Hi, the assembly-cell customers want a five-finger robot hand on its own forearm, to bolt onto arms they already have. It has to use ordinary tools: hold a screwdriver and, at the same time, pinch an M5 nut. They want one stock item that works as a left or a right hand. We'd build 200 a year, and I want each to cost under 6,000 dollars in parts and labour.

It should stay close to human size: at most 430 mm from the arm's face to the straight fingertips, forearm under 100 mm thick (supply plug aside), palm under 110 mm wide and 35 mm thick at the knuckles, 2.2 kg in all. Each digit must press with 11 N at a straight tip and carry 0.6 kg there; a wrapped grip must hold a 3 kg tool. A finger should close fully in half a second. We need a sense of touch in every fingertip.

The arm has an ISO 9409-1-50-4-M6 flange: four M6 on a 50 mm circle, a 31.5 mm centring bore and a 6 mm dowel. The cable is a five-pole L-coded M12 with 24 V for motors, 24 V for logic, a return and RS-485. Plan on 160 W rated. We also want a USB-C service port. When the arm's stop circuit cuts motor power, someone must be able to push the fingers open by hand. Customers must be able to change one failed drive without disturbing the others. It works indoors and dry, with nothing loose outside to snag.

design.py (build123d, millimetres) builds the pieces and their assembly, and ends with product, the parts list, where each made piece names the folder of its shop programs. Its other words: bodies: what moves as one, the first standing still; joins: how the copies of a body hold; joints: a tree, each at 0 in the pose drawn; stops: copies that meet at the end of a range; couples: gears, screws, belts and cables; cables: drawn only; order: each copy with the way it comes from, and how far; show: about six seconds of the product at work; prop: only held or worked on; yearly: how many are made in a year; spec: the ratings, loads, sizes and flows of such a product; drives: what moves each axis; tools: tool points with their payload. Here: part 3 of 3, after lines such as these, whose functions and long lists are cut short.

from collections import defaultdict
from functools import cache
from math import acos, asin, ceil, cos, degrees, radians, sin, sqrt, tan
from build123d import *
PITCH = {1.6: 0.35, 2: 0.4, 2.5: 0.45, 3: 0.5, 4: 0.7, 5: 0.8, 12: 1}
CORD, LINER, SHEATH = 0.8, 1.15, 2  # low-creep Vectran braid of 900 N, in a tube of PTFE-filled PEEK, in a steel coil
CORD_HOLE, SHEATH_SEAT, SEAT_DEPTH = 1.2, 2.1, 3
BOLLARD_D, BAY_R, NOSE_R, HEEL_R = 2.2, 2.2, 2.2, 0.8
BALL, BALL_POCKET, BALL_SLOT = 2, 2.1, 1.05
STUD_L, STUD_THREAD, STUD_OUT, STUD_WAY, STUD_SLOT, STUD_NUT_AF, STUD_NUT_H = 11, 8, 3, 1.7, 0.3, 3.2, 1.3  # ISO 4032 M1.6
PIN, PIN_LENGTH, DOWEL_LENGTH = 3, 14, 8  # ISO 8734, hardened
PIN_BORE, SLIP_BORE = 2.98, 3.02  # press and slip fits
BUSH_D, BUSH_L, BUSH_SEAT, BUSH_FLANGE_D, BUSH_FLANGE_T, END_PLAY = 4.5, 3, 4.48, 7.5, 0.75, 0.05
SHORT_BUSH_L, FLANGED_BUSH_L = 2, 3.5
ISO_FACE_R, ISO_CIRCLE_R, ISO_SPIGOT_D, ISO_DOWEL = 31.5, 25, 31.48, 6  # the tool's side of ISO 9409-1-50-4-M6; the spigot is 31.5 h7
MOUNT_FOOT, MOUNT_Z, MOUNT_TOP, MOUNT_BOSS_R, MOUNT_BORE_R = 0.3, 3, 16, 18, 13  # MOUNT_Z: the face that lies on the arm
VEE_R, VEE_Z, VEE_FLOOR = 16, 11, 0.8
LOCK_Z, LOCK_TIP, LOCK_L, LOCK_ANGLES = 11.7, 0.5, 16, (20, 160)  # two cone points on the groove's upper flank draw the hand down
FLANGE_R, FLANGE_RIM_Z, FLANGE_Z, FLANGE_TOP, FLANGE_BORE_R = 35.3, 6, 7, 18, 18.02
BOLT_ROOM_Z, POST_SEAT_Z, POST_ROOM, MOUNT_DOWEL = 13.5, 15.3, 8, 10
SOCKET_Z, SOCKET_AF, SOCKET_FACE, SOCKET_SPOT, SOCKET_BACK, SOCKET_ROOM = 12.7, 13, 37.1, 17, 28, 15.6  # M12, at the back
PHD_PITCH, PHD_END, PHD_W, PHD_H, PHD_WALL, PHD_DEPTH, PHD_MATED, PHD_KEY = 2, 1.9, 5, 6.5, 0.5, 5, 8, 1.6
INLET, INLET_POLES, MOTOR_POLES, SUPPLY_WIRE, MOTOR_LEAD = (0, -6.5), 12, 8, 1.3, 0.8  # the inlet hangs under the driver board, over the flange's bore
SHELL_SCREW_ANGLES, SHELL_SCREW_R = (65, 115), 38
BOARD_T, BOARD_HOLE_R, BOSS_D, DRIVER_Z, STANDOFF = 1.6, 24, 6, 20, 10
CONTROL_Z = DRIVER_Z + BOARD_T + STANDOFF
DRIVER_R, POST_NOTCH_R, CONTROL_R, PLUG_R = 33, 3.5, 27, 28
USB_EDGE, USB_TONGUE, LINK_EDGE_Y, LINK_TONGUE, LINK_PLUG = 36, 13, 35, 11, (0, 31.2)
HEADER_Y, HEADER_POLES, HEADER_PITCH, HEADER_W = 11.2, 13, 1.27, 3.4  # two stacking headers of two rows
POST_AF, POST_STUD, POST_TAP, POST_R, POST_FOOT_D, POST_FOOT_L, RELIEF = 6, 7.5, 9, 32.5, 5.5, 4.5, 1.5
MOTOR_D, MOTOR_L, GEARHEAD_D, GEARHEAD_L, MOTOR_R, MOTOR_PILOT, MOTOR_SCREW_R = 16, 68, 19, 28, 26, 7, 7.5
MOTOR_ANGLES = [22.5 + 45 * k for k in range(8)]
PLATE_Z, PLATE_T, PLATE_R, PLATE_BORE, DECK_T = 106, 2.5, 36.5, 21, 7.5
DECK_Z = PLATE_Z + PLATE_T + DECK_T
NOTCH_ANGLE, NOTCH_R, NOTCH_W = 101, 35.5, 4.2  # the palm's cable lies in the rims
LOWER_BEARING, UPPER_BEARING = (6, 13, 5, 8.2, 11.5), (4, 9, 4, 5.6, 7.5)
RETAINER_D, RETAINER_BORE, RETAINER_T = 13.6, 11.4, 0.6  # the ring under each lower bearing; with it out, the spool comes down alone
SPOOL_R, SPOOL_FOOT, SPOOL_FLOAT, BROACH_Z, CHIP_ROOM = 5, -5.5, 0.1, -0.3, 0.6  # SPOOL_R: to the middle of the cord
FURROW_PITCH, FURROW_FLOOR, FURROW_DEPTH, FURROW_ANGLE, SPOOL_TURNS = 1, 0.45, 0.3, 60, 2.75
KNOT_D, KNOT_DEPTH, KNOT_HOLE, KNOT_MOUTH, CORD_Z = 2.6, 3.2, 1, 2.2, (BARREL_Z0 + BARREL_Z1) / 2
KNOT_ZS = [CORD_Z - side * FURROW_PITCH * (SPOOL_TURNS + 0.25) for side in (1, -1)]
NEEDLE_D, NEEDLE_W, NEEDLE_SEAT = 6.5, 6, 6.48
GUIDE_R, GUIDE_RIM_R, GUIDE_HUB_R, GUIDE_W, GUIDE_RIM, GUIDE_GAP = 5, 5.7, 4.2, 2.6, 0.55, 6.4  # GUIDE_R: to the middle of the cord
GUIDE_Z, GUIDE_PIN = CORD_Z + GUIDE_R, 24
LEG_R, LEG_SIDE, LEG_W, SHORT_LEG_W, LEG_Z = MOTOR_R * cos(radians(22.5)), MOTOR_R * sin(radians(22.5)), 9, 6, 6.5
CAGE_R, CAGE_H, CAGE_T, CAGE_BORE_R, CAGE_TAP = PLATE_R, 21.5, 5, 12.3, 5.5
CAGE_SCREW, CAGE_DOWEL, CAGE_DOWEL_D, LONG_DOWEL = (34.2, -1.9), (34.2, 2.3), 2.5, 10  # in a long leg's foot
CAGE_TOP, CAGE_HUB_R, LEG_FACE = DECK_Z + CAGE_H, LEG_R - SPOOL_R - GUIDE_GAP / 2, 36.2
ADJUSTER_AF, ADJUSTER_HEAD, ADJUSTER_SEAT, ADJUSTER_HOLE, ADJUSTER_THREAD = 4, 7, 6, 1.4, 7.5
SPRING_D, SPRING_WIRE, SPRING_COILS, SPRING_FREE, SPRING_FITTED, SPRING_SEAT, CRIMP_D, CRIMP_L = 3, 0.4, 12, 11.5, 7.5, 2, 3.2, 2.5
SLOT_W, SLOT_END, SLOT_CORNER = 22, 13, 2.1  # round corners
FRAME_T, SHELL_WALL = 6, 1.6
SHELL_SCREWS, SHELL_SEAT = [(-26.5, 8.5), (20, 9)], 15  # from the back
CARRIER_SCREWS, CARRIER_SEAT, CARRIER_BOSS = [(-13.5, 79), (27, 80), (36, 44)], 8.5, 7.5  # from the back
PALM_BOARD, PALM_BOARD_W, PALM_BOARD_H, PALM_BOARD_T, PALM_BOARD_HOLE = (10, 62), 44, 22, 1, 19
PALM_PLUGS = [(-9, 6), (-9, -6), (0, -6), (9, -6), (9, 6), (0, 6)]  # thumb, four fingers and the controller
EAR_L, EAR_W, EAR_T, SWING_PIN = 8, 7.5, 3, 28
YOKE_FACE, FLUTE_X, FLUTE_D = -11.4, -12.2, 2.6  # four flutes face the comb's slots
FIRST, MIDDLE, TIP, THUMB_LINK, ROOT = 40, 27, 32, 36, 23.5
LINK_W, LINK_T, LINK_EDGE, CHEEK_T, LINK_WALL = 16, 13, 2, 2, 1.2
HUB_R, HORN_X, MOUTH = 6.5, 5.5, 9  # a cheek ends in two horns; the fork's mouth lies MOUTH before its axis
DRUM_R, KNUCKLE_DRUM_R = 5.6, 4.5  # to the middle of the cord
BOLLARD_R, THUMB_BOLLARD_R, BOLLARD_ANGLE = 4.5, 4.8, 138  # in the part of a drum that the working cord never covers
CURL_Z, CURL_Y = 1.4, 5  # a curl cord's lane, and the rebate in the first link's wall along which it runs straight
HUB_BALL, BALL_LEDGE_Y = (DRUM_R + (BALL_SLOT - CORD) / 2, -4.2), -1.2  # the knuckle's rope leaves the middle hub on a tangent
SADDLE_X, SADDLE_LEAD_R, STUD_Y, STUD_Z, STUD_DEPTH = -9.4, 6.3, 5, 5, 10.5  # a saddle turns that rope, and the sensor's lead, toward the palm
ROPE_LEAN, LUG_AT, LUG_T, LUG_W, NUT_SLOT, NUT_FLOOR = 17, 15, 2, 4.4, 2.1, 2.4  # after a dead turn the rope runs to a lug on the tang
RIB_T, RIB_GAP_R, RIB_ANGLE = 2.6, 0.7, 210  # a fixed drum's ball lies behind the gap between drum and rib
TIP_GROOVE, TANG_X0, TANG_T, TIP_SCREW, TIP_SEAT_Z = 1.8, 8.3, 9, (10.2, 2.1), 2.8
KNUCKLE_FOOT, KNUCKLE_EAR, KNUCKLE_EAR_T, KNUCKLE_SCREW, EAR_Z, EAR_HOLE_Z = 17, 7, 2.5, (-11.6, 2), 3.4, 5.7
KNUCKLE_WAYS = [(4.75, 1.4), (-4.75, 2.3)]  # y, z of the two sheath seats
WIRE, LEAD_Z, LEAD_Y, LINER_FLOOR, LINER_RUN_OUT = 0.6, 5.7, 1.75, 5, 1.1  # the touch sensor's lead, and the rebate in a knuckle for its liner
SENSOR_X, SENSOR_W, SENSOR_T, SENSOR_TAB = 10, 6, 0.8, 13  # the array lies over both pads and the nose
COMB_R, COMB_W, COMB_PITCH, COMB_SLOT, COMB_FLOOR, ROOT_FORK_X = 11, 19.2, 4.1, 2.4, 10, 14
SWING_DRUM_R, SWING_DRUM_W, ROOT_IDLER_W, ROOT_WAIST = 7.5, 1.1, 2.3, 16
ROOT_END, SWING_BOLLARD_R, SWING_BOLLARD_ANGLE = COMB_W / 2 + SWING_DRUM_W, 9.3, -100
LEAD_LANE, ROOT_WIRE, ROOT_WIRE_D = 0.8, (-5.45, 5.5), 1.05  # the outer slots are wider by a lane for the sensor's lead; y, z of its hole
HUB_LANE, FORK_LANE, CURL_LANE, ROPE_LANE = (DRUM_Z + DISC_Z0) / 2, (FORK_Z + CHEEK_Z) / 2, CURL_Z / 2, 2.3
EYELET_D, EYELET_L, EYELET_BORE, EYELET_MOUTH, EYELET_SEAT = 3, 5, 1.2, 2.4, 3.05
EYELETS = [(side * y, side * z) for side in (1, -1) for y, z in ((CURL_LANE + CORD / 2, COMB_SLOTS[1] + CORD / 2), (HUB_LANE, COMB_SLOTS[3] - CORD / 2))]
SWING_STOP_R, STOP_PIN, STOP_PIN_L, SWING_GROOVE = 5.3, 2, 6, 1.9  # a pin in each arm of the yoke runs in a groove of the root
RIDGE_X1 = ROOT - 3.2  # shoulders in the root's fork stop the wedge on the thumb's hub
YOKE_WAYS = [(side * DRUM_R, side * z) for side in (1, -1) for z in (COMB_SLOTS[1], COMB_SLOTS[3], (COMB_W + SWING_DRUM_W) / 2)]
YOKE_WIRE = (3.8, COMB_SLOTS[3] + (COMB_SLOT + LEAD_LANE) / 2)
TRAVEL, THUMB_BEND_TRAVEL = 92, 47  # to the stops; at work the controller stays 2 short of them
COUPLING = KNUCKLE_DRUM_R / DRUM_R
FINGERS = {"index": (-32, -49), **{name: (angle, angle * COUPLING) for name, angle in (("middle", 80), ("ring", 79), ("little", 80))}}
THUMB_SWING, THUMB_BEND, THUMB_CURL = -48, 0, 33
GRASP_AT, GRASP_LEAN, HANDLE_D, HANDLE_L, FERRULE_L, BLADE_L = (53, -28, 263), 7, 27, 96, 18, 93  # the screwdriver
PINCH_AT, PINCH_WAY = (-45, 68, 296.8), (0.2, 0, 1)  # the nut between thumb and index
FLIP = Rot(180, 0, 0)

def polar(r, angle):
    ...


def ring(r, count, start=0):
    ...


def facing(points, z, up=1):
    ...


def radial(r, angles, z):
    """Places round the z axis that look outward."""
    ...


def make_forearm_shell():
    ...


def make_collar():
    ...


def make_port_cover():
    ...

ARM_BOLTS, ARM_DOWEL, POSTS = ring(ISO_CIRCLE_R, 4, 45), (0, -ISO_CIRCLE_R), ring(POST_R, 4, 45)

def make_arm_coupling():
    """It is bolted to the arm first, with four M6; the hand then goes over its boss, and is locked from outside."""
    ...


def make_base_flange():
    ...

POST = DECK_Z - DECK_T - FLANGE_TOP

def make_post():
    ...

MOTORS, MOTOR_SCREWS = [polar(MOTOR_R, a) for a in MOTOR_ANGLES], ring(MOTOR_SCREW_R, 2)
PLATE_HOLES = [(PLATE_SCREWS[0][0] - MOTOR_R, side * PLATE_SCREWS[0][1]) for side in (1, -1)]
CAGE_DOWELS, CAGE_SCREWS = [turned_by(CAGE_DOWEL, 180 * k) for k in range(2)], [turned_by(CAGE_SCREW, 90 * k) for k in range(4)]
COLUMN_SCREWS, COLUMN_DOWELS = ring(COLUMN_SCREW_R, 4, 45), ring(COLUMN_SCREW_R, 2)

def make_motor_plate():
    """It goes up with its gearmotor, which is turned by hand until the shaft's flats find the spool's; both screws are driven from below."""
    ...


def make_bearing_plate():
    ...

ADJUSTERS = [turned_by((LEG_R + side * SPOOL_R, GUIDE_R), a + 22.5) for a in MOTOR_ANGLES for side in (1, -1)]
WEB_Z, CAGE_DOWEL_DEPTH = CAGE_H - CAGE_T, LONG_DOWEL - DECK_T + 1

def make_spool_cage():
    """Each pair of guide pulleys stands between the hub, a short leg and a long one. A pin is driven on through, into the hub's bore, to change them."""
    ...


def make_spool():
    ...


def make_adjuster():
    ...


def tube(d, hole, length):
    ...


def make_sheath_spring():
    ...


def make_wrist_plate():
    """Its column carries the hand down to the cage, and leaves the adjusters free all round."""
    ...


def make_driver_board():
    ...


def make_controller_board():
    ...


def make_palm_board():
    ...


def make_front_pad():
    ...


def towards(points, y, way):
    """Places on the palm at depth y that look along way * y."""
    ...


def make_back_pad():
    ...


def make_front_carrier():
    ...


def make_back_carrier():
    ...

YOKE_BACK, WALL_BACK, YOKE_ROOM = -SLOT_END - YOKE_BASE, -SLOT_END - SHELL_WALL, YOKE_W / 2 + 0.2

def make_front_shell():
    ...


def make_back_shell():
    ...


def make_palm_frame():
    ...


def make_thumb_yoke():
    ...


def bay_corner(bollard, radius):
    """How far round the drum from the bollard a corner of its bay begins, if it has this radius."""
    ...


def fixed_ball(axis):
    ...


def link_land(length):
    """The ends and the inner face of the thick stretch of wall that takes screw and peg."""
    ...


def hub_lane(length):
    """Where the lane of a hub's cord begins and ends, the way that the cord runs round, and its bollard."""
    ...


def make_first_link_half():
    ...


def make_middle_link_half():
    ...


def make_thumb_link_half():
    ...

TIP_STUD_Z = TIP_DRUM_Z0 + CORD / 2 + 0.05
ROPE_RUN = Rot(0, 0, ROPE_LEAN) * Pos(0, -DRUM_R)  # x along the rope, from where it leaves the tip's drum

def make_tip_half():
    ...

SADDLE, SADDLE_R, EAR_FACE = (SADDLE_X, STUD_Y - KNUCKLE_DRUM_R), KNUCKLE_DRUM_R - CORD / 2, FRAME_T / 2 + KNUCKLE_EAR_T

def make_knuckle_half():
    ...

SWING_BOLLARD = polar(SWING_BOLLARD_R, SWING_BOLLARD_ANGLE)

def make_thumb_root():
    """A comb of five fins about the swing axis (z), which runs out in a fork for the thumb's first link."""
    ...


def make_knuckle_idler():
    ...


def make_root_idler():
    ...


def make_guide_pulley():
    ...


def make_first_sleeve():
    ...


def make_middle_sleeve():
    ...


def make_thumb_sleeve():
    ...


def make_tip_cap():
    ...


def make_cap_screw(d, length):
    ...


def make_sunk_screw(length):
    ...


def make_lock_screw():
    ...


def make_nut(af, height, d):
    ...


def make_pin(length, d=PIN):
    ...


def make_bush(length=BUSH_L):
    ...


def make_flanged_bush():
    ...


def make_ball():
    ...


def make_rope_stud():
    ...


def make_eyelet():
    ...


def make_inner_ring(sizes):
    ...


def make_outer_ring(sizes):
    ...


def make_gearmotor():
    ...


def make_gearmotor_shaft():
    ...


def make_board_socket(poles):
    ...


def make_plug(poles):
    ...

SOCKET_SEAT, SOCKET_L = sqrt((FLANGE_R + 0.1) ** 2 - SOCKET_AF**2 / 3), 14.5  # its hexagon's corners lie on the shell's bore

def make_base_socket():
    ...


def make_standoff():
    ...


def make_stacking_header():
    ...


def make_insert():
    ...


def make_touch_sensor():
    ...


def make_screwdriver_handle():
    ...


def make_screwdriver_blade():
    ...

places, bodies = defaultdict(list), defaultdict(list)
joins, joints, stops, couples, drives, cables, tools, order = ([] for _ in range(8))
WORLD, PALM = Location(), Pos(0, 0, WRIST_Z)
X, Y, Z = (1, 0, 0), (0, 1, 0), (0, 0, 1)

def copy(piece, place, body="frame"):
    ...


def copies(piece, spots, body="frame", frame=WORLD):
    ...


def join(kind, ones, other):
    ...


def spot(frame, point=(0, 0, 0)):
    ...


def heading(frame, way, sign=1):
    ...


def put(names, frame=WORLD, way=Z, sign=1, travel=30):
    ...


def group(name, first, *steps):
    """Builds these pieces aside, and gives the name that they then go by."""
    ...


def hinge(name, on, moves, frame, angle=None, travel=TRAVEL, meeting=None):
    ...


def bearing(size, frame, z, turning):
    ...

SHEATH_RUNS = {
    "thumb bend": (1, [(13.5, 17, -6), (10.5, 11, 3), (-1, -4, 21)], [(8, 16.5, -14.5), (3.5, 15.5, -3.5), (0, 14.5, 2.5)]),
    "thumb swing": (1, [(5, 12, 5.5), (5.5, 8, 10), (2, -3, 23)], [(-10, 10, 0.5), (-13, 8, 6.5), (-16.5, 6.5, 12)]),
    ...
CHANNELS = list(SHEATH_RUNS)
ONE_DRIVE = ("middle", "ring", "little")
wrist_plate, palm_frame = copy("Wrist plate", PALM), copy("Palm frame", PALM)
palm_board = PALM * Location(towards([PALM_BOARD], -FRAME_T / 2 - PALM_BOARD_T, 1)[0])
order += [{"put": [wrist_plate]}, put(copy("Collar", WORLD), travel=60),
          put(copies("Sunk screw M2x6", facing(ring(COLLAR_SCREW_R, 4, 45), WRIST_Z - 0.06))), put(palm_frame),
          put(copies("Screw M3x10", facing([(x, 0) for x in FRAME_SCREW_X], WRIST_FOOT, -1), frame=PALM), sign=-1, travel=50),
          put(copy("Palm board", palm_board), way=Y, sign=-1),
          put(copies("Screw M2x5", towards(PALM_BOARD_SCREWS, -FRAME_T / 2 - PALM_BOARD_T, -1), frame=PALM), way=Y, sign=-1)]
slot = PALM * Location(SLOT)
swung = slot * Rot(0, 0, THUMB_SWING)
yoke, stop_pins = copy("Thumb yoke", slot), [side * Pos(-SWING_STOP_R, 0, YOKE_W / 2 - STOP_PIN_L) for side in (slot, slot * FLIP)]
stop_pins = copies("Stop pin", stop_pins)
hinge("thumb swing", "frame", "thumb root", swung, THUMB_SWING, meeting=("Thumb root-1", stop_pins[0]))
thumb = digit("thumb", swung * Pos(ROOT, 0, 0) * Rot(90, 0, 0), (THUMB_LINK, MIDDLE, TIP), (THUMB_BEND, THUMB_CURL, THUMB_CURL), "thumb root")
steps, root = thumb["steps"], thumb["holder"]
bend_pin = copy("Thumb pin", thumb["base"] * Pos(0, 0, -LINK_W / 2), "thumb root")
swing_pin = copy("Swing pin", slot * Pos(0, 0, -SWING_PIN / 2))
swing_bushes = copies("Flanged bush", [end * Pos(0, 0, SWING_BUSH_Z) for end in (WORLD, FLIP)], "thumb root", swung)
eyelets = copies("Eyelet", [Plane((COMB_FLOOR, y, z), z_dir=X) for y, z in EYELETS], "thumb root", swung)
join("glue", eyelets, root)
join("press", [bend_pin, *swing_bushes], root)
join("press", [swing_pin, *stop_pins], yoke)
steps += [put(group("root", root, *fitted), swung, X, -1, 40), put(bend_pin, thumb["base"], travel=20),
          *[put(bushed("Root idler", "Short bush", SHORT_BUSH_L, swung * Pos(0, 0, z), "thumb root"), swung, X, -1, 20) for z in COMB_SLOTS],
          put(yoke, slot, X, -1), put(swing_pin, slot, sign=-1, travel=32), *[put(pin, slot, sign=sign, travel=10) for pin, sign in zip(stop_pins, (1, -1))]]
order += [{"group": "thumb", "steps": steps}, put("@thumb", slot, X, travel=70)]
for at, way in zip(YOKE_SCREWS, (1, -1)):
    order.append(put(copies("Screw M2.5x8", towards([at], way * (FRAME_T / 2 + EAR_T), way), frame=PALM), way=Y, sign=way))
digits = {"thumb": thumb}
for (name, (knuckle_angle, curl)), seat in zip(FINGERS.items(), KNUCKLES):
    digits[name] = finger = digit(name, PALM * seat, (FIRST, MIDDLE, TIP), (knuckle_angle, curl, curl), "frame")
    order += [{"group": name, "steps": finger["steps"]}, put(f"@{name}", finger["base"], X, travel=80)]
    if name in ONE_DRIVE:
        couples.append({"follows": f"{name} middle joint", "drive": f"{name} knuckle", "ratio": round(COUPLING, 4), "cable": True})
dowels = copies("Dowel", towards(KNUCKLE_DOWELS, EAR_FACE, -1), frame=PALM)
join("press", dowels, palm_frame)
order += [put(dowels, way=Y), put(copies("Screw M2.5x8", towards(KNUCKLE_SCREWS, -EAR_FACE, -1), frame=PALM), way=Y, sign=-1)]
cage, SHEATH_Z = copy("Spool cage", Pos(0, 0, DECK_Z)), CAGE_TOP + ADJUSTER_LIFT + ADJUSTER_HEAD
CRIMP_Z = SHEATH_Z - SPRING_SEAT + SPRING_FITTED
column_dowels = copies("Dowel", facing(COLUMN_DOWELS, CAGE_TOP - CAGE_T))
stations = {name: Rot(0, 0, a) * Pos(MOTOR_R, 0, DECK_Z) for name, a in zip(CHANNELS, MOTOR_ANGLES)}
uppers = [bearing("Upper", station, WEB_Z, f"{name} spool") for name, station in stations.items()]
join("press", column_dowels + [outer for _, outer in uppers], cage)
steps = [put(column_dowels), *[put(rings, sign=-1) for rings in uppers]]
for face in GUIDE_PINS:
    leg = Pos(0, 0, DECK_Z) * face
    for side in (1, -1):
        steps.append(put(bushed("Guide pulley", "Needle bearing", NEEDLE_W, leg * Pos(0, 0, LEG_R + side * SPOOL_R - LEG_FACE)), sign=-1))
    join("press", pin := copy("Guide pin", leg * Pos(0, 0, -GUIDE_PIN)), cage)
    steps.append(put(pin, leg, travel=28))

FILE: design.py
steps += [put(copies(piece, facing(ADJUSTERS, z)))
          for piece, z in (("Adjuster", SHEATH_Z - ADJUSTER_HEAD), ("Sheath spring", SHEATH_Z - SPRING_SEAT), ("Sheath collar", CRIMP_Z))]
order += [put(group("cage", cage, *steps), sign=-1, travel=60), put(copies("Screw M4x12", facing(COLUMN_SCREWS, CAGE_TOP - CAGE_T, -1)), sign=-1, travel=40)]

DRAWN_IN = {**{f"{name} knuckle": DRUM_R * sum(FINGERS[name]) for name in ONE_DRIVE}, "index knuckle": DRUM_R * FINGERS["index"][0],
            "index middle joint": DRUM_R * sum(FINGERS["index"]), "thumb swing": SWING_DRUM_R * THUMB_SWING,
            "thumb bend": DRUM_R * (THUMB_SWING + THUMB_BEND), "thumb knuckle": DRUM_R * (THUMB_SWING - THUMB_BEND - THUMB_CURL)}
SPOOL_ANGLES = {name: -SHEATH_RUNS[name][0] * drawn / SPOOL_R for name, drawn in DRAWN_IN.items()}
KNOT_ANGLE = 22.5 - 360 * SPOOL_TURNS  # of the cords' holes, in the middle of the travel

bearing_plate, cage_dowels = copy("Bearing plate", Pos(0, 0, DECK_Z - DECK_T)), copies("Long dowel", facing(CAGE_DOWELS, DECK_Z - DECK_T))
join("press", cage_dowels, bearing_plate)
order += [put(group("deck", bearing_plate, put(cage_dowels)), sign=-1), put(copies("Screw M2.5x12", facing(CAGE_SCREWS, DECK_Z - DECK_T, -1)), sign=-1)]

# Each spool gets its cords in the hand, and then goes up through the bearing plate; a retaining ring of its own shuts it in.
motors = {}
for name, station in stations.items():
    turning, turned = f"{name} spool", station * Rot(0, 0, KNOT_ANGLE + SPOOL_ANGLES[name] - 180)
    motors[name] = [copy(piece, at * Pos(0, 0, PLATE_Z - DECK_Z), body) for piece, at, body in (("Gearmotor", station, "frame"), ("Gearmotor shaft", turned, turning))]
    spool, lower = copy("Spool", turned, turning), bearing("Lower", station, -LOWER_BEARING[2], turning)
    join("press", lower[0], spool)
    join("snap", retainer := copy("Retaining ring", station * Pos(0, 0, -LOWER_BEARING[2] - RETAINER_T)), bearing_plate)
    order += [put(group(turning, spool, put(lower, sign=-1, travel=10)), sign=-1), put(retainer, sign=-1)]
    hinge(turning, "frame", turning, station)

# The gearmotors go in, and come out, one at a time, while the cords stay strung.
for name, station in stations.items():
    face = station * Pos(0, 0, PLATE_Z - DECK_Z)
    order += [put(group(f"{name} motor", copy("Motor plate", face), put(motors[name], sign=-1),
                        put(copies("Sunk screw M2x6", facing(MOTOR_SCREWS, PLATE_T - 0.06), frame=face))), sign=-1, travel=80),
              put(copies("Screw M2.5x8", facing(PLATE_HOLES, 0, -1), frame=face), sign=-1, travel=80)]
order.append(put(copies("Post", [Rot(0, 0, a) * Pos(POST_R, 0, FLANGE_TOP) for a in range(45, 360, 90)]), sign=-1, travel=100))

# Base and boards. Each motor's plug comes in from the side, under its motor, and goes down through the controller's notch.
flange, driver_board = copy("Base flange", WORLD), copy("Driver board", Pos(0, 0, DRIVER_Z))
headers = copies("Stacking header", facing(ring(HEADER_Y, 2, 90), DRIVER_Z + BOARD_T))
outlets, inlet = [Rot(0, 0, a - 90) * Pos(0, PLUG_R, DRIVER_Z + BOARD_T) for a in MOTOR_ANGLES], Pos(*INLET, DRIVER_Z) * FLIP
motor_sockets, inlet_socket = copies("Motor socket", outlets), copy("Inlet socket", inlet)
# A header is two halves that part, and the upper one is soldered to the controller
join("solder", [*headers, *motor_sockets, inlet_socket], driver_board)
order += [put(group("base", flange, put(group("driver", driver_board, put(headers + motor_sockets), put(inlet_socket, sign=-1))),
                    put(copies("Standoff", facing(ring(BOARD_HOLE_R, 4), DRIVER_Z + BOARD_T))),
                    put(copy("Controller board", Pos(0, 0, CONTROL_Z))), put(copies("Screw M2.5x6", facing(ring(BOARD_HOLE_R, 4), CONTROL_Z + BOARD_T)))),
              sign=-1, travel=40),
          put(copies("Screw M3x10", facing(POSTS, POST_SEAT_Z, -1)), sign=-1)]
for outlet, motor_socket in zip(outlets, motor_sockets):
    join("press", plug := copy("Motor plug", outlet), motor_socket)
    order.append({"put": [plug], "path": [[0, 0, PHD_DEPTH + 1], [round(15 * v, 3) for v in heading(outlet, Y)]]})

# Covers
front_carrier, back_carrier, front_pad, back_pad = (copy(piece, PALM) for piece in ("Front carrier", "Back carrier", "Front pad", "Back pad"))
inserts = copies("Insert", towards(CARRIER_SCREWS, -FRAME_T / 2, 1), frame=PALM)
join("press", inserts, front_carrier)
join("glue", front_pad, front_carrier)
join("glue", back_pad, back_carrier)
forearm_shell, port_cover = copy("Forearm shell", WORLD), copy("Port cover", WORLD)
join("snap", port_cover, forearm_shell)
socket, socket_nut = (copy(piece, Location(Plane((0, y, SOCKET_Z), X, Y))) for piece, y in (("Base socket", SOCKET_SEAT), ("Socket nut", SOCKET_FACE)))
coupling, arm_dowel = copy("Arm coupling", WORLD), copy("Arm dowel", Pos(*ARM_DOWEL, MOUNT_FOOT))
join("press", arm_dowel, coupling)
join("press", inlet_plug := copy("Inlet plug", inlet), inlet_socket)
order += [{"group": "front pad", "steps": [{"put": [front_carrier]}, put(inserts, way=Y), put(front_pad, way=Y, sign=-1)]},
          {"put": ["@front pad"], "path": [[0, -14, 0], [0, 0, -10], [0, -8, 0], [130, 0, 0]]},
          {"group": "back pad", "steps": [{"put": [back_carrier]}, put(back_pad, way=Y)]}, put("@back pad", way=Y),
          put(copies("Screw M2.5x16", towards(CARRIER_SCREWS, CARRIER_SEAT, 1), frame=PALM), way=Y),
          put(copy("Front shell", PALM), way=Y, sign=-1, travel=80), put(copy("Back shell", PALM), way=Y, travel=35),
          put(copies("Screw M3x25", towards(SHELL_SCREWS, SHELL_SEAT, 1), frame=PALM), way=Y, travel=40)]
order += [put(group("shell", forearm_shell, put(socket, way=Y, sign=-1, travel=25), put(socket_nut, way=Y)), sign=-1, travel=160),
          *[put(copy("Sunk screw M2x8", seat), Location(seat), travel=12) for seat in radial(SHELL_SCREW_R - 0.06, SHELL_SCREW_ANGLES, LOCK_Z)],
          put(port_cover, way=Y, sign=-1, travel=10), put(inlet_plug, sign=-1)]
LOCK_R = VEE_R + LOCK_Z - VEE_Z - VEE_FLOOR / 2 + LOCK_TIP
order += [put(group("coupling", coupling, put(arm_dowel)), sign=-1),
          *[put(copy("Lock screw", seat), Location(seat)) for seat in radial(LOCK_R, LOCK_ANGLES, LOCK_Z)]]

# What the hand holds
TAKEN_AWAY = {"screwdriver": 200, "nut": 25}
grasp = Location(Plane(GRASP_AT, (0, -1, 0), (-cos(radians(GRASP_LEAN)), 0, sin(radians(GRASP_LEAN)))))
screwdriver = [copy("Screwdriver handle", grasp, "screwdriver"), copy("Screwdriver blade", grasp * Pos(0, 0, HANDLE_L), "screwdriver")]
joints.append({"name": "screwdriver", "type": "slide", "on": "frame", "moves": "screwdriver", "at": list(GRASP_AT), "axis": heading(grasp, Z),
               "range": [0, TAKEN_AWAY["screwdriver"]], "loose": True})
pinch = Location(Plane(PINCH_AT, z_dir=PINCH_WAY))
joints.append({"name": "nut", "type": "slide", "on": "frame", "moves": "nut", "at": list(PINCH_AT), "axis": heading(pinch, X, -1),
               "range": [0, TAKEN_AWAY["nut"]], "loose": True})
order += [put(screwdriver, grasp, travel=130), put(copy("Pinched nut", pinch, "nut"), pinch, X, -1, 25)]

# Drives: 1.35 N m rated (8.6 mN m x 243 x 65%), 1.5 N m peak and 490 degrees a second at the gearhead. That is 270 and 300 N in a cord of 900 N.
# The guide pulley (1%), the sheath's bends (20% in the worst run) and an idler (4%) leave 205 N; 11 N at a straight fingertip takes 194.
# Past their eyelets and idlers the thumb's bend keeps 200 N of the 187 that it takes, and its curl 192 of 179.
RATED_PULL, PEAK_PULL = (torque / SPOOL_R for torque in (1.35, 1.5))  # kN at the spool
PULL_LEFT = dict.fromkeys(CHANNELS, 0.76) | {"thumb bend": 0.74, "thumb knuckle": 0.71}
# The thumb's bend and curl cords pass the swing axis on idlers, and load its drive with 1.1 N m of the 1.5 when the tip presses with 11 N.
PASSES = {"index middle joint": "index knuckle", "thumb knuckle": "thumb bend", "thumb bend": "thumb swing"}
for name in CHANNELS:
    owner, _, joint = name.partition(" ")
    arm = SWING_DRUM_R if joint == "swing" else DRUM_R * (1 + COUPLING) if owner in ONE_DRIVE else DRUM_R
    rated, peak = (round(pull * PULL_LEFT[name] * arm, 2) for pull in (RATED_PULL, PEAK_PULL))
    drives.append({"joint": name, "by": motors[name], "rated": rated, "peak": peak, "speed": 220})
    if name in PASSES:
        drives[-1]["with"] = PASSES[name]
    sense = SHEATH_RUNS[name][0] * (1 if name == "thumb knuckle" else -1)
    couples.append({"follows": f"{name} spool", "drive": name, "ratio": round(sense * arm / SPOOL_R, 4), "cable": True})


# ================================================================ cords, sheaths and wires
def via(body, frame, point, way=X):
    return [body, spot(frame, point), heading(frame, way)]


def wrap(first_body, last_body, frame, r, a0, a1, z0, z1=None):
    """A cord round a drum on the frame's z axis, from angle a0 to a1."""
    count, sense, z1 = ceil(abs(a1 - a0) / 90), 1 if a1 > a0 else -1, z0 if z1 is None else z1
    stops = [(a0 + (a1 - a0) * k / count, z0 + (z1 - z0) * k / count) for k in range(count + 1)]
    return [via(last_body if k == count else first_body, frame, (*polar(r, a), z), (*polar(sense, a + 90), 0)) for k, (a, z) in enumerate(stops)]


def cable(d, finish, through):
    cables.append({"d": d, "finish": finish, "through": through})


def seen_from(finger, side):
    """A digit's base and link frames and its angles, as one of its two rows of halves has them."""
    turn = WORLD if side > 0 else FLIP
    return [frame * turn for frame in (finger["base"], *finger["frames"])], [side * angle for angle in finger["angles"]]


def onto_hub(owners, before, hub, length, start, angle):
    """From `start` round a link's hub, which stands at `angle`, over its nose, and in an eye round the bollard."""
    (z0, z1, sense, bollard), link = hub_lane(length), owners[1]
    z, begins = (z0 + z1) / 2, sense * (BOLLARD_ANGLE - bay_corner(bollard, NOSE_R))
    nose, r = hub * Pos(*polar(DRUM_R - CORD / 2 - NOSE_R, begins)), NOSE_R + CORD / 2
    return [*wrap(*owners, before, DRUM_R, start, angle + begins, z), wrap(link, link, nose, r, begins, sense * 155, z)[-1],
            *wrap(link, link, hub * Pos(*bollard), (BOLLARD_D + CORD) / 2, sense * 335, sense * 100, z), wrap(link, link, nose, r, sense * 155, sense * 100, z)[-1]]


def hub_cord(finger, side):
    """Onto the first link's hub."""
    frames, angles = seen_from(finger, side)
    return onto_hub(finger["bodies"][:2], *frames[:2], finger["lengths"][0], -90 - 5 * (finger is not thumb), angles[0])


def curl_cord(finger, side):
    """Once round the knuckle's idler, straight along the first link and onto the middle link's hub."""
    (frames, angles), owners, length = seen_from(finger, side), finger["bodies"], finger["lengths"][0]
    return [*wrap(*owners[:2], frames[0], DRUM_R, 112 if finger is thumb else 95, angles[0] - 270, CURL_LANE + CORD / 2, CORD / 2),
            *onto_hub(owners[1:3], frames[1] * Pos(length, 0, 0), frames[2], MIDDLE, 90, angles[1])]


def knuckle_rope(finger, side):
    """From its stud over the saddle and the knuckle's drum, across the first link, and round the middle link's hub to its ball."""
    (frames, angles), owners = seen_from(finger, side), finger["bodies"]
    cross = degrees(asin((KNUCKLE_DRUM_R + DRUM_R) / FIRST))
    return [via(owners[0], frames[0], (STUD_L - KNUCKLE_FOOT - STUD_OUT - 1, STUD_Y, STUD_Z)),
            *wrap(owners[0], owners[0], frames[0] * Pos(*SADDLE), KNUCKLE_DRUM_R, 90, 14, STUD_Z),
            *wrap(*owners[:2], frames[0], KNUCKLE_DRUM_R, -166, angles[0] - 90 + cross, STUD_Z),
            *wrap(*owners[1:3], frames[1] * Pos(FIRST, 0, 0), DRUM_R, 90 + cross, angles[1], ROPE_LANE),
            via(owners[2], frames[2], (*HUB_BALL, CURL_Z + BALL_POCKET / 2), (0, -1, 0))]


def tip_rope(finger, side):
    """From its ball round the first link's drum, across the middle link in one plane, and with a dead turn round the tip's drum to its stud."""
    (frames, angles), owners = seen_from(finger, side), finger["bodies"]
    cross, fork = degrees(asin(2 * DRUM_R / MIDDLE)), frames[2] * Rot(0, 0, -angles[1])
    return [via(owners[1], fork, fixed_ball(0), (*polar(1, RIB_ANGLE - 90), 0)),
            *wrap(*owners[1:3], frames[2], DRUM_R, 180 - angles[1], 90 - cross, STUD_Z),
            *wrap(*owners[2:], frames[2] * Pos(MIDDLE, 0, 0), DRUM_R, -90 - cross, angles[2], TIP_STUD_Z + CORD),
            *wrap(owners[3], owners[3], frames[3], DRUM_R, 0, 270 + ROPE_LEAN, TIP_STUD_Z + CORD, TIP_STUD_Z)[1:],
            via(owners[3], frames[3] * ROPE_RUN, (LUG_AT + LUG_T + STUD_OUT - STUD_L, 0, TIP_STUD_Z))]


def spool_cord(name, side):
    """From its knot's hole along the spool's groove, round the guide pulley and up into the adjuster. side: 1 for the outer cord."""
    station, leg, start = stations[name], stations[name] * Rot(0, 0, 22.5), KNOT_ANGLE + SPOOL_ANGLES[name]
    wound, z = side * 360 * SPOOL_TURNS - SPOOL_ANGLES[name], KNOT_ZS[side < 0]
    return [*wrap(f"{name} spool", "frame", station, SPOOL_R, start, start + wound, z, z + FURROW_PITCH * wound / 360),
            via("frame", leg, (side * SPOOL_R, LEG_SIDE, CORD_Z), Y), via("frame", leg, (side * SPOOL_R, LEG_SIDE + GUIDE_R, GUIDE_Z), Z)]


def flowing(first, points, last):
    """From one place and heading through points of the palm to another; at each point it heads along the circle through its neighbours."""
    run = [Vector(first[1]), *[PALM.position + point for point in points], Vector(last[1])]
    return [first, *[via("frame", WORLD, b, (b - a) * (c - b).length ** 2 + (c - b) * (b - a).length ** 2) for a, b, c in zip(run, run[1:], run[2:])], last]


def sheath_ends(name, side):
    """Where the sheath enters its digit, and the cord from there on."""
    owner, _, joint = name.partition(" ")
    finger, curls = digits[owner], name not in ("index knuckle", "thumb bend")
    if owner != "thumb":
        half = side if curls else -side
        seat, (y, z) = seen_from(finger, half)[0][0], KNUCKLE_WAYS[not curls]
        return ([via("frame", seat, (x, y, z)) for x in (-KNUCKLE_FOOT - KNUCKLE_EAR, SEAT_DEPTH - KNUCKLE_FOOT)],
                [via("frame", seat, (-MOUTH, y, z)), *(curl_cord if curls else hub_cord)(finger, half)])
    turn, (y, z) = WORLD if side > 0 else FLIP, YOKE_WAYS[("knuckle", "bend", "swing").index(joint)]
    if joint == "swing":
        leaves = SWING_BOLLARD_ANGLE + 20
        cord = wrap("frame", "thumb root", slot * turn, SWING_DRUM_R, 100, side * THUMB_SWING + leaves, z)
        cord += wrap("thumb root", "thumb root", swung * turn * Pos(*SWING_BOLLARD), (BOLLARD_D + CORD) / 2, leaves + 170, leaves + 410, z)
    else:
        eyelet = EYELETS[not curls]
        cord = wrap("frame", "thumb root", slot * turn, DRUM_R, 90, side * THUMB_SWING - (291 if curls else 285), 2 * z - eyelet[1], eyelet[1])
        cord.append(via("thumb root", swung * turn, (COMB_FLOOR + EYELET_L / 2, eyelet[0] + 0.15, eyelet[1] - 0.1 * curls), (1, -0.17, -0.2 * curls)))
        cord += (curl_cord if curls else hub_cord)(finger, -side)
    mouth = YOKE_FACE if joint == "swing" else -SLOT_END
    return [via("frame", slot * turn, (x, y, z)) for x in (YOKE_BACK - 1, YOKE_BACK + SEAT_DEPTH)], [via("frame", slot * turn, (mouth, y, z)), *cord]


for name, (front, *runs) in SHEATH_RUNS.items():
    for side, points in zip((1, -1), runs):
        (mouth, seat), cord = sheath_ends(name, side)
        foot, bottom, crimp, top = (via("frame", WORLD, (*ADJUSTERS[2 * CHANNELS.index(name) + (side != front)], z), Z)
                                    for z in (SHEATH_Z - ADJUSTER_HEAD - ADJUSTER_THREAD, SHEATH_Z - ADJUSTER_SEAT, CRIMP_Z, CRIMP_Z + CRIMP_L))
        sheath = [bottom, crimp, *flowing(top, points, mouth), seat]
        cable(SHEATH, "steel", sheath)
        cable(LINER, "white plastic", [foot, *sheath, cord[0]])  # it runs on past the coil, and lines the holes at both ends
        cable(CORD, "dark grey plastic", spool_cord(name, side * front) + sheath + cord)
# The coupling ropes are of tungsten, 0.6 in a jacket of 0.8. Their nuts take up 1.5 each way with the links shut: a tip's under its cap,
# a knuckle's under the palm's pads.
for name, finger in digits.items():
    for side in (1, -1):
        for rope in (knuckle_rope, tip_rope) if name in ONE_DRIVE else (tip_rope,):
            cable(CORD, "dark grey plastic", rope(finger, side))
DOWN = (0, 0, -1)
# A motor's flat lead of eight cores lies in a loop, which gives its plug the slack to come out.
LEAD_LOOP = [((-8, 16), Y), ((5, 16), Y), ((7.5, 13.5), DOWN), ((5, 11), (0, -1, 0)), ((3, 11), (0, -1, 0)), ((0, PHD_MATED), DOWN)]
for outlet in outlets:
    cable(MOTOR_LEAD, "black plastic", [via("frame", outlet, (0, *at), way) for at, way in LEAD_LOOP])
# The base socket's twelve wires of 0.34 mm2 (four for the motors' 24 V, five for the return, one for the logic, two for the bus) lie in two rows
# in the flange's way, and hang in a bow under the inlet; the bow lets the plug be drawn straight down.
for row in (1, -1):
    for k in range(INLET_POLES // 2):
        x, lies, back = k - (INLET_POLES - 2) / 4, row * (SUPPLY_WIRE + 0.1) / 2, (0, -1, 0)
        run = [((SUPPLY_WIRE * x, y, z + lies), back) for y, z in ((SOCKET_BACK, SOCKET_Z), (MOUNT_BORE_R, SOCKET_Z), (INLET[1] + 6, FLANGE_RIM_Z))]
        run.append(((PHD_PITCH * x, INLET[1] + row * PHD_PITCH / 2, DRIVER_Z - PHD_MATED), Z))
        cable(SUPPLY_WIRE, "black plastic", [via("frame", WORLD, at, way) for at, way in run])


def sensor_lead(finger):
    """From the first link's channel to the sensor's tab. It changes sides before the end joint, which gives back what the middle joint takes."""
    owners, frames, lead = finger["bodies"], finger["frames"], []
    for k, side in ((1, -1), (2, 1)):
        *ends, face = link_land(finger["lengths"][k - 1])
        lead += [via(owners[k], frames[k - 1], (x, lies * (face - WIRE), LEAD_Z), (1, 0.3 * side, 0)) for x, lies in zip(ends, (-side, side))]
        away = -side * finger["angles"][k]
        r, a0, a1 = (DRUM_R, 105 + away, 70) if away > 0 else (DRUM_R + WIRE, 95 + away / 2, 85 + away / 2)
        lead += wrap(*owners[k:k + 2], frames[k], r, side * a0, side * a1, LEAD_Z)
    return lead + [via(owners[3], frames[2], (SENSOR_X, TANG_T / 2, FORK_LANE)), via(owners[3], frames[2], (SENSOR_TAB, (TANG_T + SENSOR_T) / 2, SENSOR_W / 2), DOWN)]


def past_knuckle(finger):
    """The saddle keeps the lead on the knuckle's drum, between cheek and hub, at every angle."""
    saddle = finger["base"] * Pos(SADDLE_X + SADDLE_R - SADDLE_LEAD_R, SADDLE[1])
    return [*wrap("frame", "frame", saddle, SADDLE_LEAD_R + WIRE / 2, -38, -20, LEAD_Z),
            *wrap(*finger["bodies"][:2], finger["base"], SADDLE_R + WIRE / 2, 160, finger["angles"][0] + 74, LEAD_Z)]


def past_root():
    """In its own lane round the end of the flanged bush, through the root, and over the hub of the thumb's first link."""
    return [*wrap("frame", "thumb root", slot, (BUSH_D + WIRE) / 2, 84, THUMB_SWING + 40, YOKE_WIRE[1]),
            via("thumb root", swung, (5.6, -3.6, YOKE_WIRE[1]), (1, -1.2, -0.3)), *[via("thumb root", swung, (x, *ROOT_WIRE)) for x in (COMB_FLOOR, RIDGE_X1)],
            *wrap(*thumb["bodies"][:2], thumb["base"], ROOT_WIRE[1], 90, THUMB_BEND + 72, -ROOT_WIRE[0])]


def coil(start, mouth, turns, drawn):
    """A coil from its tied end toward a liner's mouth, drawn out by so much beyond its preload."""
    way = Vector(mouth) - Vector(start)
    frame = Location(Plane(start, Vector(Y).cross(way), way))
    return wrap("frame", "frame", frame, COIL_R, 0, 360 * turns, 0, WIRE * turns + COIL_PRELOAD + drawn)


def from_palm_board(plug):
    """Up through the frame's window, to whose edge it is tied."""
    x, y = PALM_PLUGS[plug]
    return [via("frame", palm_board, (x, y, z), Z) for z in (PALM_BOARD_T, FRAME_T - 1)]


# Each lead comes with its plug on and a retractile coil, and has a spring-wire core. Its bare end is drawn through a PTFE liner at the knuckle
# or the yoke, and soldered to the sensor's tab. A finger takes 14.1 at the knuckle and 3 at its outer joints, the thumb 11 at the swing,
# 9.2 at the bend and 3; a turn of coil gives 2.6, so the coils have 20.8 and 26. The coil's foot and the thumb's liner are tied to the frame.
COIL_R, COIL_PRELOAD, FINGER_COIL, THUMB_COIL, COIL_FOOT, THUMB_DRAWN = 2.2, 3, 8, 10, -52, 11
THUMB_LINER, THUMB_COIL_ENDS = [(10, 2, 16), (12.5, 7, 16)], [(12.5, 10, 62.5), (14, 15.5, 27.5)]
LINK_RUN = [(6, 13.5, 42), (6, 14, 39), (4.5, 20.5, -2.5), (0, 28.5, -21)]
for plug, (name, finger) in enumerate(digits.items()):
    if name == "thumb":
        start, end = (PALM.position + point for point in THUMB_COIL_ENDS)
        liner = [*flowing(via("frame", WORLD, end, end - start), THUMB_LINER[::-1], via("frame", slot, (YOKE_BACK - 1, *YOKE_WIRE))),
                 via("frame", slot, (YOKE_FACE, *YOKE_WIRE))]
        turns, onward = coil(start, end, THUMB_COIL, THUMB_DRAWN), past_root()
    else:
        way = (-EAR_FACE - LINER / 2, LINER_FLOOR + LINER / 2)
        liner = [via("frame", finger["base"], (x, *way)) for x in (-KNUCKLE_FOOT - KNUCKLE_EAR, -MOUTH - 0.5)]
        drawn = radians(TRAVEL - finger["angles"][0]) * (SADDLE_R + WIRE / 2)
        turns, onward = coil(spot(finger["base"], (COIL_FOOT, *way)), liner[0][1], FINGER_COIL, drawn), past_knuckle(finger)
    cable(LINER, "white plastic", liner)
    cable(WIRE, "black plastic", [*from_palm_board(plug), *turns, *liner, *onward, *sensor_lead(finger)])
notch, (foot, top) = [via("frame", WORLD, (*polar(NOTCH_R, NOTCH_ANGLE), z), DOWN) for z in (CAGE_TOP, PLATE_Z, PLATE_Z - MOTOR_L + 20)], from_palm_board(5)
cable(2, "black plastic", [foot, *flowing(top, LINK_RUN, notch[0]), *notch[1:], via("frame", WORLD, (*LINK_PLUG, CONTROL_Z + BOARD_T), DOWN)])

WRAPPED = {f"{name} knuckle": angles[0] for name, angles in FINGERS.items()}
POSE = {**WRAPPED, "index middle joint": FINGERS["index"][1], "thumb swing": THUMB_SWING}
show = [{"move": TAKEN_AWAY, "seconds": 0.8},
        {"move": {**{name: -angle for name, angle in POSE.items()}, "thumb bend": -25, "thumb knuckle": -THUMB_CURL}, "seconds": 1.2},
        {"move": {**{name: -2 * angle for name, angle in POSE.items()}, "thumb bend": 0, "thumb knuckle": 0}, "seconds": 1.2},
        {"move": {**{name: -angle for name, angle in POSE.items()}, "thumb bend": -25, "thumb knuckle": -THUMB_CURL}, "seconds": 1},
        {"move": dict.fromkeys([*POSE, "thumb bend", "thumb knuckle"], 0), "seconds": 1.2},
        {"move": dict.fromkeys(TAKEN_AWAY, 0), "seconds": 0.8}]

SCREWS = [(1.6, 6), (1.6, 10), (2, 5), (2.5, 6), (2.5, 8), (2.5, 12), (2.5, 16), (3, 10), (3, 25), (4, 12)]


def stand(piece, shape):
    return [place * shape for place in places[piece]]


if __name__ == "__main__":
    assembly = Compound(children=[
        *stand("Arm coupling", make_arm_coupling()),  # Arm coupling
        *stand("Base flange", make_base_flange()),  # Base flange
        *stand("Post", make_post()),  # Post

        *stand("Motor plate", make_motor_plate()),  # Motor plate
        *stand("Bearing plate", make_bearing_plate()),  # Bearing plate
        *stand("Spool cage", make_spool_cage()),  # Spool cage
        *stand("Spool", make_spool()),  # Spool
        *stand("Guide pulley", make_guide_pulley()),  # Guide pulley
        *stand("Adjuster", make_adjuster()),  # Adjuster
        *stand("Sheath spring", make_sheath_spring()),  # Sheath spring
        *stand("Wrist plate", make_wrist_plate()),  # Wrist plate
        *stand("Forearm shell", make_forearm_shell()),  # Forearm shell
        *stand("Collar", make_collar()),  # Collar
        *stand("Port cover", make_port_cover()),  # Port cover
        *stand("Driver board", make_driver_board()),  # Driver board
        *stand("Controller board", make_controller_board()),  # Controller board
        *stand("Palm board", make_palm_board()),  # Palm board
        *stand("Palm frame", make_palm_frame()),  # Palm frame
        *stand("Thumb yoke", make_thumb_yoke()),  # Thumb yoke
        *stand("Front shell", make_front_shell()),  # Front shell
        *stand("Back shell", make_back_shell()),  # Back shell
        *stand("Front carrier", make_front_carrier()),  # Front carrier
        *stand("Back carrier", make_back_carrier()),  # Back carrier
        *stand("Front pad", make_front_pad()),  # Front pad
        *stand("Back pad", make_back_pad()),  # Back pad
        *stand("Knuckle half", make_knuckle_half()),  # Knuckle half
        *stand("First link half", make_first_link_half()),  # First link half
        *stand("Middle link half", make_middle_link_half()),  # Middle link half
        *stand("Thumb link half", make_thumb_link_half()),  # Thumb link half
        *stand("Tip half", make_tip_half()),  # Tip half
        *stand("Thumb root", make_thumb_root()),  # Thumb root
        *stand("Knuckle idler", make_knuckle_idler()),  # Knuckle idler
        *stand("Root idler", make_root_idler()),  # Root idler
        *stand("First sleeve", make_first_sleeve()),  # First sleeve
        *stand("Middle sleeve", make_middle_sleeve()),  # Middle sleeve
        *stand("Thumb sleeve", make_thumb_sleeve()),  # Thumb sleeve
        *stand("Tip cap", make_tip_cap()),  # Tip cap
        *stand("Gearmotor", make_gearmotor()),  # Gearmotor
        *stand("Gearmotor shaft", make_gearmotor_shaft()),  # Gearmotor shaft
        *stand("Lower inner ring", make_inner_ring(LOWER_BEARING)),  # Lower inner ring
        *stand("Lower outer ring", make_outer_ring(LOWER_BEARING)),  # Lower outer ring
        *stand("Upper inner ring", make_inner_ring(UPPER_BEARING)),  # Upper inner ring
        *stand("Upper outer ring", make_outer_ring(UPPER_BEARING)),  # Upper outer ring
        *stand("Retaining ring", tube(RETAINER_D, RETAINER_BORE, RETAINER_T)),  # Retaining ring
        *stand("Bush", make_bush()),  # Bush
        *stand("Flanged bush", make_flanged_bush()),  # Flanged bush
        *stand("Short bush", make_bush(SHORT_BUSH_L)),  # Short bush
        *stand("Needle bearing", tube(NEEDLE_D, SLIP_BORE, NEEDLE_W)),  # Needle bearing
        *stand("Eyelet", make_eyelet()),  # Eyelet
        *stand("Rope stud", make_rope_stud()),  # Rope stud
        *stand("Rope nut", make_nut(STUD_NUT_AF, STUD_NUT_H, 1.6)),  # Rope nut
        *stand("Rope ball", make_ball()),  # Rope ball
        *stand("Sheath collar", tube(CRIMP_D, SHEATH, CRIMP_L)),  # Sheath collar
        *stand("Base socket", make_base_socket()),  # Base socket
        *stand("Socket nut", make_nut(14, 2.8, 12)),  # Socket nut
        *stand("Motor socket", make_board_socket(MOTOR_POLES)),  # Motor socket
        *stand("Motor plug", make_plug(MOTOR_POLES)),  # Motor plug
        *stand("Inlet socket", make_board_socket(INLET_POLES)),  # Inlet socket
        *stand("Inlet plug", make_plug(INLET_POLES)),  # Inlet plug
        *stand("Standoff", make_standoff()),  # Standoff
        *stand("Stacking header", make_stacking_header()),  # Stacking header
        *stand("Insert", make_insert()),  # Insert
        *stand("Touch sensor", make_touch_sensor()),  # Touch sensor
        *stand("Lock screw", make_lock_screw()),  # Lock screw
        *stand("Screwdriver handle", make_screwdriver_handle()),  # Screwdriver handle
        *stand("Screwdriver blade", make_screwdriver_blade()),  # Screwdriver blade
        *stand("Joint pin", make_pin(PIN_LENGTH)),  # Joint pin
        *stand("Thumb pin", make_pin(LINK_W)),  # Thumb pin
        *stand("Swing pin", make_pin(SWING_PIN)),  # Swing pin
        *stand("Guide pin", make_pin(GUIDE_PIN)),  # Guide pin
        *stand("Dowel", make_pin(DOWEL_LENGTH)),  # Dowel
        *stand("Long dowel", make_pin(LONG_DOWEL, CAGE_DOWEL_D)),  # Long dowel
        *stand("Stop pin", make_pin(STOP_PIN_L, STOP_PIN)),  # Stop pin
        *stand("Arm dowel", make_pin(MOUNT_DOWEL, ISO_DOWEL)),  # Arm dowel
        *stand("Pinched nut", make_nut(8, 4.7, 5)),  # Pinched nut
        *stand("Sunk screw M2x6", make_sunk_screw(6)),  # Sunk screw M2x6
        *stand("Sunk screw M2x8", make_sunk_screw(8)),  # Sunk screw M2x8
        *stand("Screw M1.6x6", make_cap_screw(1.6, 6)),  # Screw M1.6x6
        *stand("Screw M1.6x10", make_cap_screw(1.6, 10)),  # Screw M1.6x10
        *stand("Screw M2x5", make_cap_screw(2, 5)),  # Screw M2x5
        *stand("Screw M2.5x6", make_cap_screw(2.5, 6)),  # Screw M2.5x6
        *stand("Screw M2.5x8", make_cap_screw(2.5, 8)),  # Screw M2.5x8
        *stand("Screw M2.5x12", make_cap_screw(2.5, 12)),  # Screw M2.5x12
        *stand("Screw M2.5x16", make_cap_screw(2.5, 16)),  # Screw M2.5x16
        *stand("Screw M3x10", make_cap_screw(3, 10)),  # Screw M3x10
        *stand("Screw M3x25", make_cap_screw(3, 25)),  # Screw M3x25
        *stand("Screw M4x12", make_cap_screw(4, 12)),  # Screw M4x12
    ])


def made(name, material, finish, threads=()):
    return {name: {"folder": name.lower().replace(" ", "_"), "material": material, "finish": finish, **({"threads": list(threads)} if threads else {})}}


def thread(d, start, end, male=False):
    return {"male": male, "d": d, "pitch": PITCH[d], "from": list(start), "to": list(end)}


def hardened_pin(length, d=PIN, finish="steel"):
    return {"bought": f"hardened dowel pin ISO 8734 {d} m6 x {length}", "finish": finish, "material": "steel", "grams": round(0.0061 * d * d * length, 2)}


def bought(what, finish, material, grams, *threads):
    return {"bought": what, "finish": finish, "material": material, "grams": grams, **({"threads": list(threads)} if threads else {})}


ALLOY, HARD_ALLOY, SPOOL_STEEL, SATIN, GRIP = "aluminium 6061-T6", "aluminium 7075-T6", "alloy steel 42CrMo4", "aluminium", "#33353b rubber"
GEARMOTOR = "brushless gear motor 16 mm 24 V 18 W, 20000 rpm, with 19 mm gearhead 243:1, 4 mm shaft with two flats, and 14-bit encoder"
PHD_POLES = (("Motor", MOTOR_POLES), ("Inlet", INLET_POLES))
product = {
    "name": "Two-sided tendon hand with forearm",
    "yearly": 200,
    "pieces": {
        **made("Post", HARD_ALLOY, SATIN, [thread(4, (0, 0, POST + 1), (0, 0, POST + POST_STUD), male=True)]),
        **made("Bearing plate", HARD_ALLOY, SATIN, [thread(4, (*p, 0), (*p, DECK_T)) for p in POSTS]),
        **made("Spool cage", HARD_ALLOY, SATIN, [thread(3, (*p, CAGE_H), (*p, WEB_Z)) for p in ADJUSTERS]),
        **made("Spool", SPOOL_STEEL, "blackened steel"),
        **made("Adjuster", "brass C360", "brass", [thread(3, (0, 0, -1), (0, 0, -ADJUSTER_THREAD), male=True)]),
        **made("Sheath spring", "spring steel", "steel"),
        **{k: v for names, material, finish in (
            (("Base flange", "Wrist plate", "Forearm shell", "Collar", "Front shell", "Back shell"), ALLOY, SATIN),
            (("Arm coupling", "Motor plate", "Palm frame", "Thumb yoke", "Thumb root", "Knuckle half", "First link half", "Middle link half",
              "Thumb link half", "Tip half", "Knuckle idler", "Root idler", "Guide pulley"), HARD_ALLOY, SATIN),
            (("Front carrier", "Back carrier"), "PA12", "black plastic"),
            (("Port cover", "Front pad", "Back pad", "First sleeve", "Middle sleeve", "Thumb sleeve", "Tip cap"), "rubber NBR", GRIP),
            (("Driver board", "Controller board", "Palm board"), "FR4", "green plastic"))
           for name in names for k, v in made(name, material, finish).items()},
        "Gearmotor": bought(GEARMOTOR, "steel", "steel", 82, *[thread(2, (*p, 0), (*p, -5)) for p in MOTOR_SCREWS]),
        "Gearmotor shaft": bought(GEARMOTOR, "steel", "steel", 1.3),
        **{f"{size} {part} ring": {"bought": f"BEARING {number}"} for size, number in (("Lower", 686), ("Upper", 684)) for part in ("inner", "outer")},
        "Retaining ring": bought("spiral retaining ring without lugs, for a bore of 13, 0.6 thick", "steel", "steel", 0.2),
        "Bush": bought("dry plain bearing bush of filled PEEK, ISO 2795 3 x 4.5 x 3", "black plastic", "PEEK", 0.04),
        "Flanged bush": bought("dry plain bearing bush of filled PEEK, 3 x 4.5 x 3.5 with flange 7.5 x 0.75", "black plastic", "PEEK", 0.07),
        "Short bush": bought("dry plain bearing bush of filled PEEK, 3 x 4.5 x 2", "black plastic", "PEEK", 0.03),
        "Needle bearing": bought("drawn-cup needle roller bearing HK0306, 3 x 6.5 x 6, greased", "steel", "steel", 1),
        "Eyelet": bought("cord eyelet of polished alumina, 1.2 x 3 x 5, bell-mouthed at both ends", "black plastic", "ceramic", 0.1),
        "Rope stud": bought("threaded terminal M1.6 x 11, swaged on a tungsten rope 0.6", "steel", "stainless steel", 0.15,
                            thread(1.6, (0, 0, STUD_THREAD - STUD_L), (0, 0, -STUD_L), male=True)),
        "Rope nut": bought("hexagon nut ISO 4032 M1.6", "steel", "steel", 0.07, thread(1.6, (0, 0, 0), (0, 0, STUD_NUT_H))),
        "Rope ball": bought("ball end 2 mm, swaged on a tungsten rope 0.6 in a jacket 0.8", "steel", "stainless steel", 0.03),
        "Sheath collar": bought("crimp ferrule 3.2 x 2.5 for a 2 mm cable sheath", "brass", "brass", 0.1),
        "Base socket": bought("M12 panel plug for rear mounting, L-coded, 5 poles of 16 A, with solder cups", "nickel", "brass", 12,
                              thread(12, (0, 0, 0), (0, 0, SOCKET_L), male=True)),
        "Socket nut": bought("panel nut M12 x 1, 14 across flats", "nickel", "brass", 1.4, thread(12, (0, 0, 0), (0, 0, 2.8))),
        **{f"{name} socket": bought(f"upright board header JST PHD, {poles} poles of 3 A", "white plastic", "PA6", poles / 20) for name, poles in PHD_POLES},
        **{f"{name} plug": bought(f"keyed crimp housing JST PHD with contacts, {poles} poles of 3 A", "white plastic", "PA6", poles / 20) for name, poles in PHD_POLES},
        "Standoff": bought(f"hexagon standoff M2.5 x {STANDOFF}, male and female", "brass", "brass", 1.8,
                           thread(2.5, (0, 0, 0), (0, 0, -6), male=True), thread(2.5, (0, 0, STANDOFF), (0, 0, STANDOFF - 6))),
        "Stacking header": bought(f"board stacking header with socket, 2 x 13 at 1.27, {STANDOFF} high", "black plastic", "PA6", 1),
        "Touch sensor": bought("flexible tactile array 6 x 38 x 0.8, seven cells, 3.3 V, I2C, with lead", "black plastic", "PET", 0.3),
        "Lock screw": bought("cone-point set screw ISO 4027 M5 x 16", "blackened steel", "steel", 1.8,
                             thread(5, (0, 0, 5 / 2 - LOCK_TIP), (0, 0, LOCK_L), male=True)),
        "Insert": {"bought": "INSERT M2.5x5"},
        "Pinched nut": {"bought": "ISO4032 M5", "prop": True},
        "Joint pin": hardened_pin(PIN_LENGTH),
        "Thumb pin": hardened_pin(LINK_W, finish="blackened steel"),
        "Swing pin": hardened_pin(SWING_PIN),
        "Guide pin": hardened_pin(GUIDE_PIN),
        "Dowel": hardened_pin(DOWEL_LENGTH),
        "Long dowel": hardened_pin(LONG_DOWEL, CAGE_DOWEL_D),
        "Stop pin": hardened_pin(STOP_PIN_L, STOP_PIN),
        "Arm dowel": hardened_pin(MOUNT_DOWEL, ISO_DOWEL),
        **{f"Sunk screw M2x{length}": {"bought": f"ISO10642 M2x{length}"} for length in (6, 8)},
        **{f"Screw M{d}x{length}": {"bought": f"ISO4762 M{d}x{length}"} for d, length in SCREWS},
        "Screwdriver handle": {"bought": "screwdriver PH1 x 100", "finish": "#c8202a plastic", "material": "PP", "grams": 36, "prop": True},
        "Screwdriver blade": {"bought": "screwdriver PH1 x 100", "finish": "chrome", "material": "steel", "grams": 22, "prop": True},
    },
    "bodies": dict(bodies),
    "joins": joins,  # every screw and stud goes in with a medium thread locker
    "joints": joints,
    "stops": stops,
    "couples": couples,
    "drives": drives,
    "tools": tools,
    # Rails: 24 V, 8 A for the motors from the base socket, through a 10 A fuse and a 26 V clamp diode (42 V at most) on the driver board;
    #   24 V, 0.2 A for the logic on a pole of its own; 5 V, 0.5 A from the controller's 60 V step-down converter; 3.3 V, 0.3 A from its regulator.
    # Motors 1 to 8: 0.8 A rated and 1 A peak each, one three-phase bridge each on the driver board, by their flat leads to the eight keyed sockets.
    #   Each bridge's shunt has an amplifier that reads both ways, and a comparator that reports 1.5 A as a fault.
    #   The controller keeps the motors' mean loss under 10 W, which the frame and the shell shed.
    # Encoders 1 to 8: 3.3 V and SPI in the same leads, through the stacking headers to the controller. They count the motors' turns from
    #   the joints' stops, which the hand finds at a fifth of the rated current when the logic's supply comes on.
    # Touch sensors 1 to 5: 3.3 V and I2C by their 0.6 mm leads to the palm board's multiplexer, and on by a four-core cable to the controller.
    # Commands: RS-485 on two poles of the base socket; USB-C behind the port cover for service. Each pair passes a TVS array on the controller.
    # Stop: the hand has no button, brake or fan. The arm's stop circuit cuts the motors' 24 V, and the fingers can then be pushed open;
    #   the logic stays on and goes on counting.
    "cables": cables,
    "order": order,
    "show": show,
    "spec": {"grams": 1750, "volts": 24, "watts": 160, "mates": [[coupling, "PCD 50"]],  # the mass is an estimate
             "loads": [{"on": finger["cap"], "newtons": 11, "way": heading(finger["frames"][2], Y, -1)} for finger in digits.values()]},
}
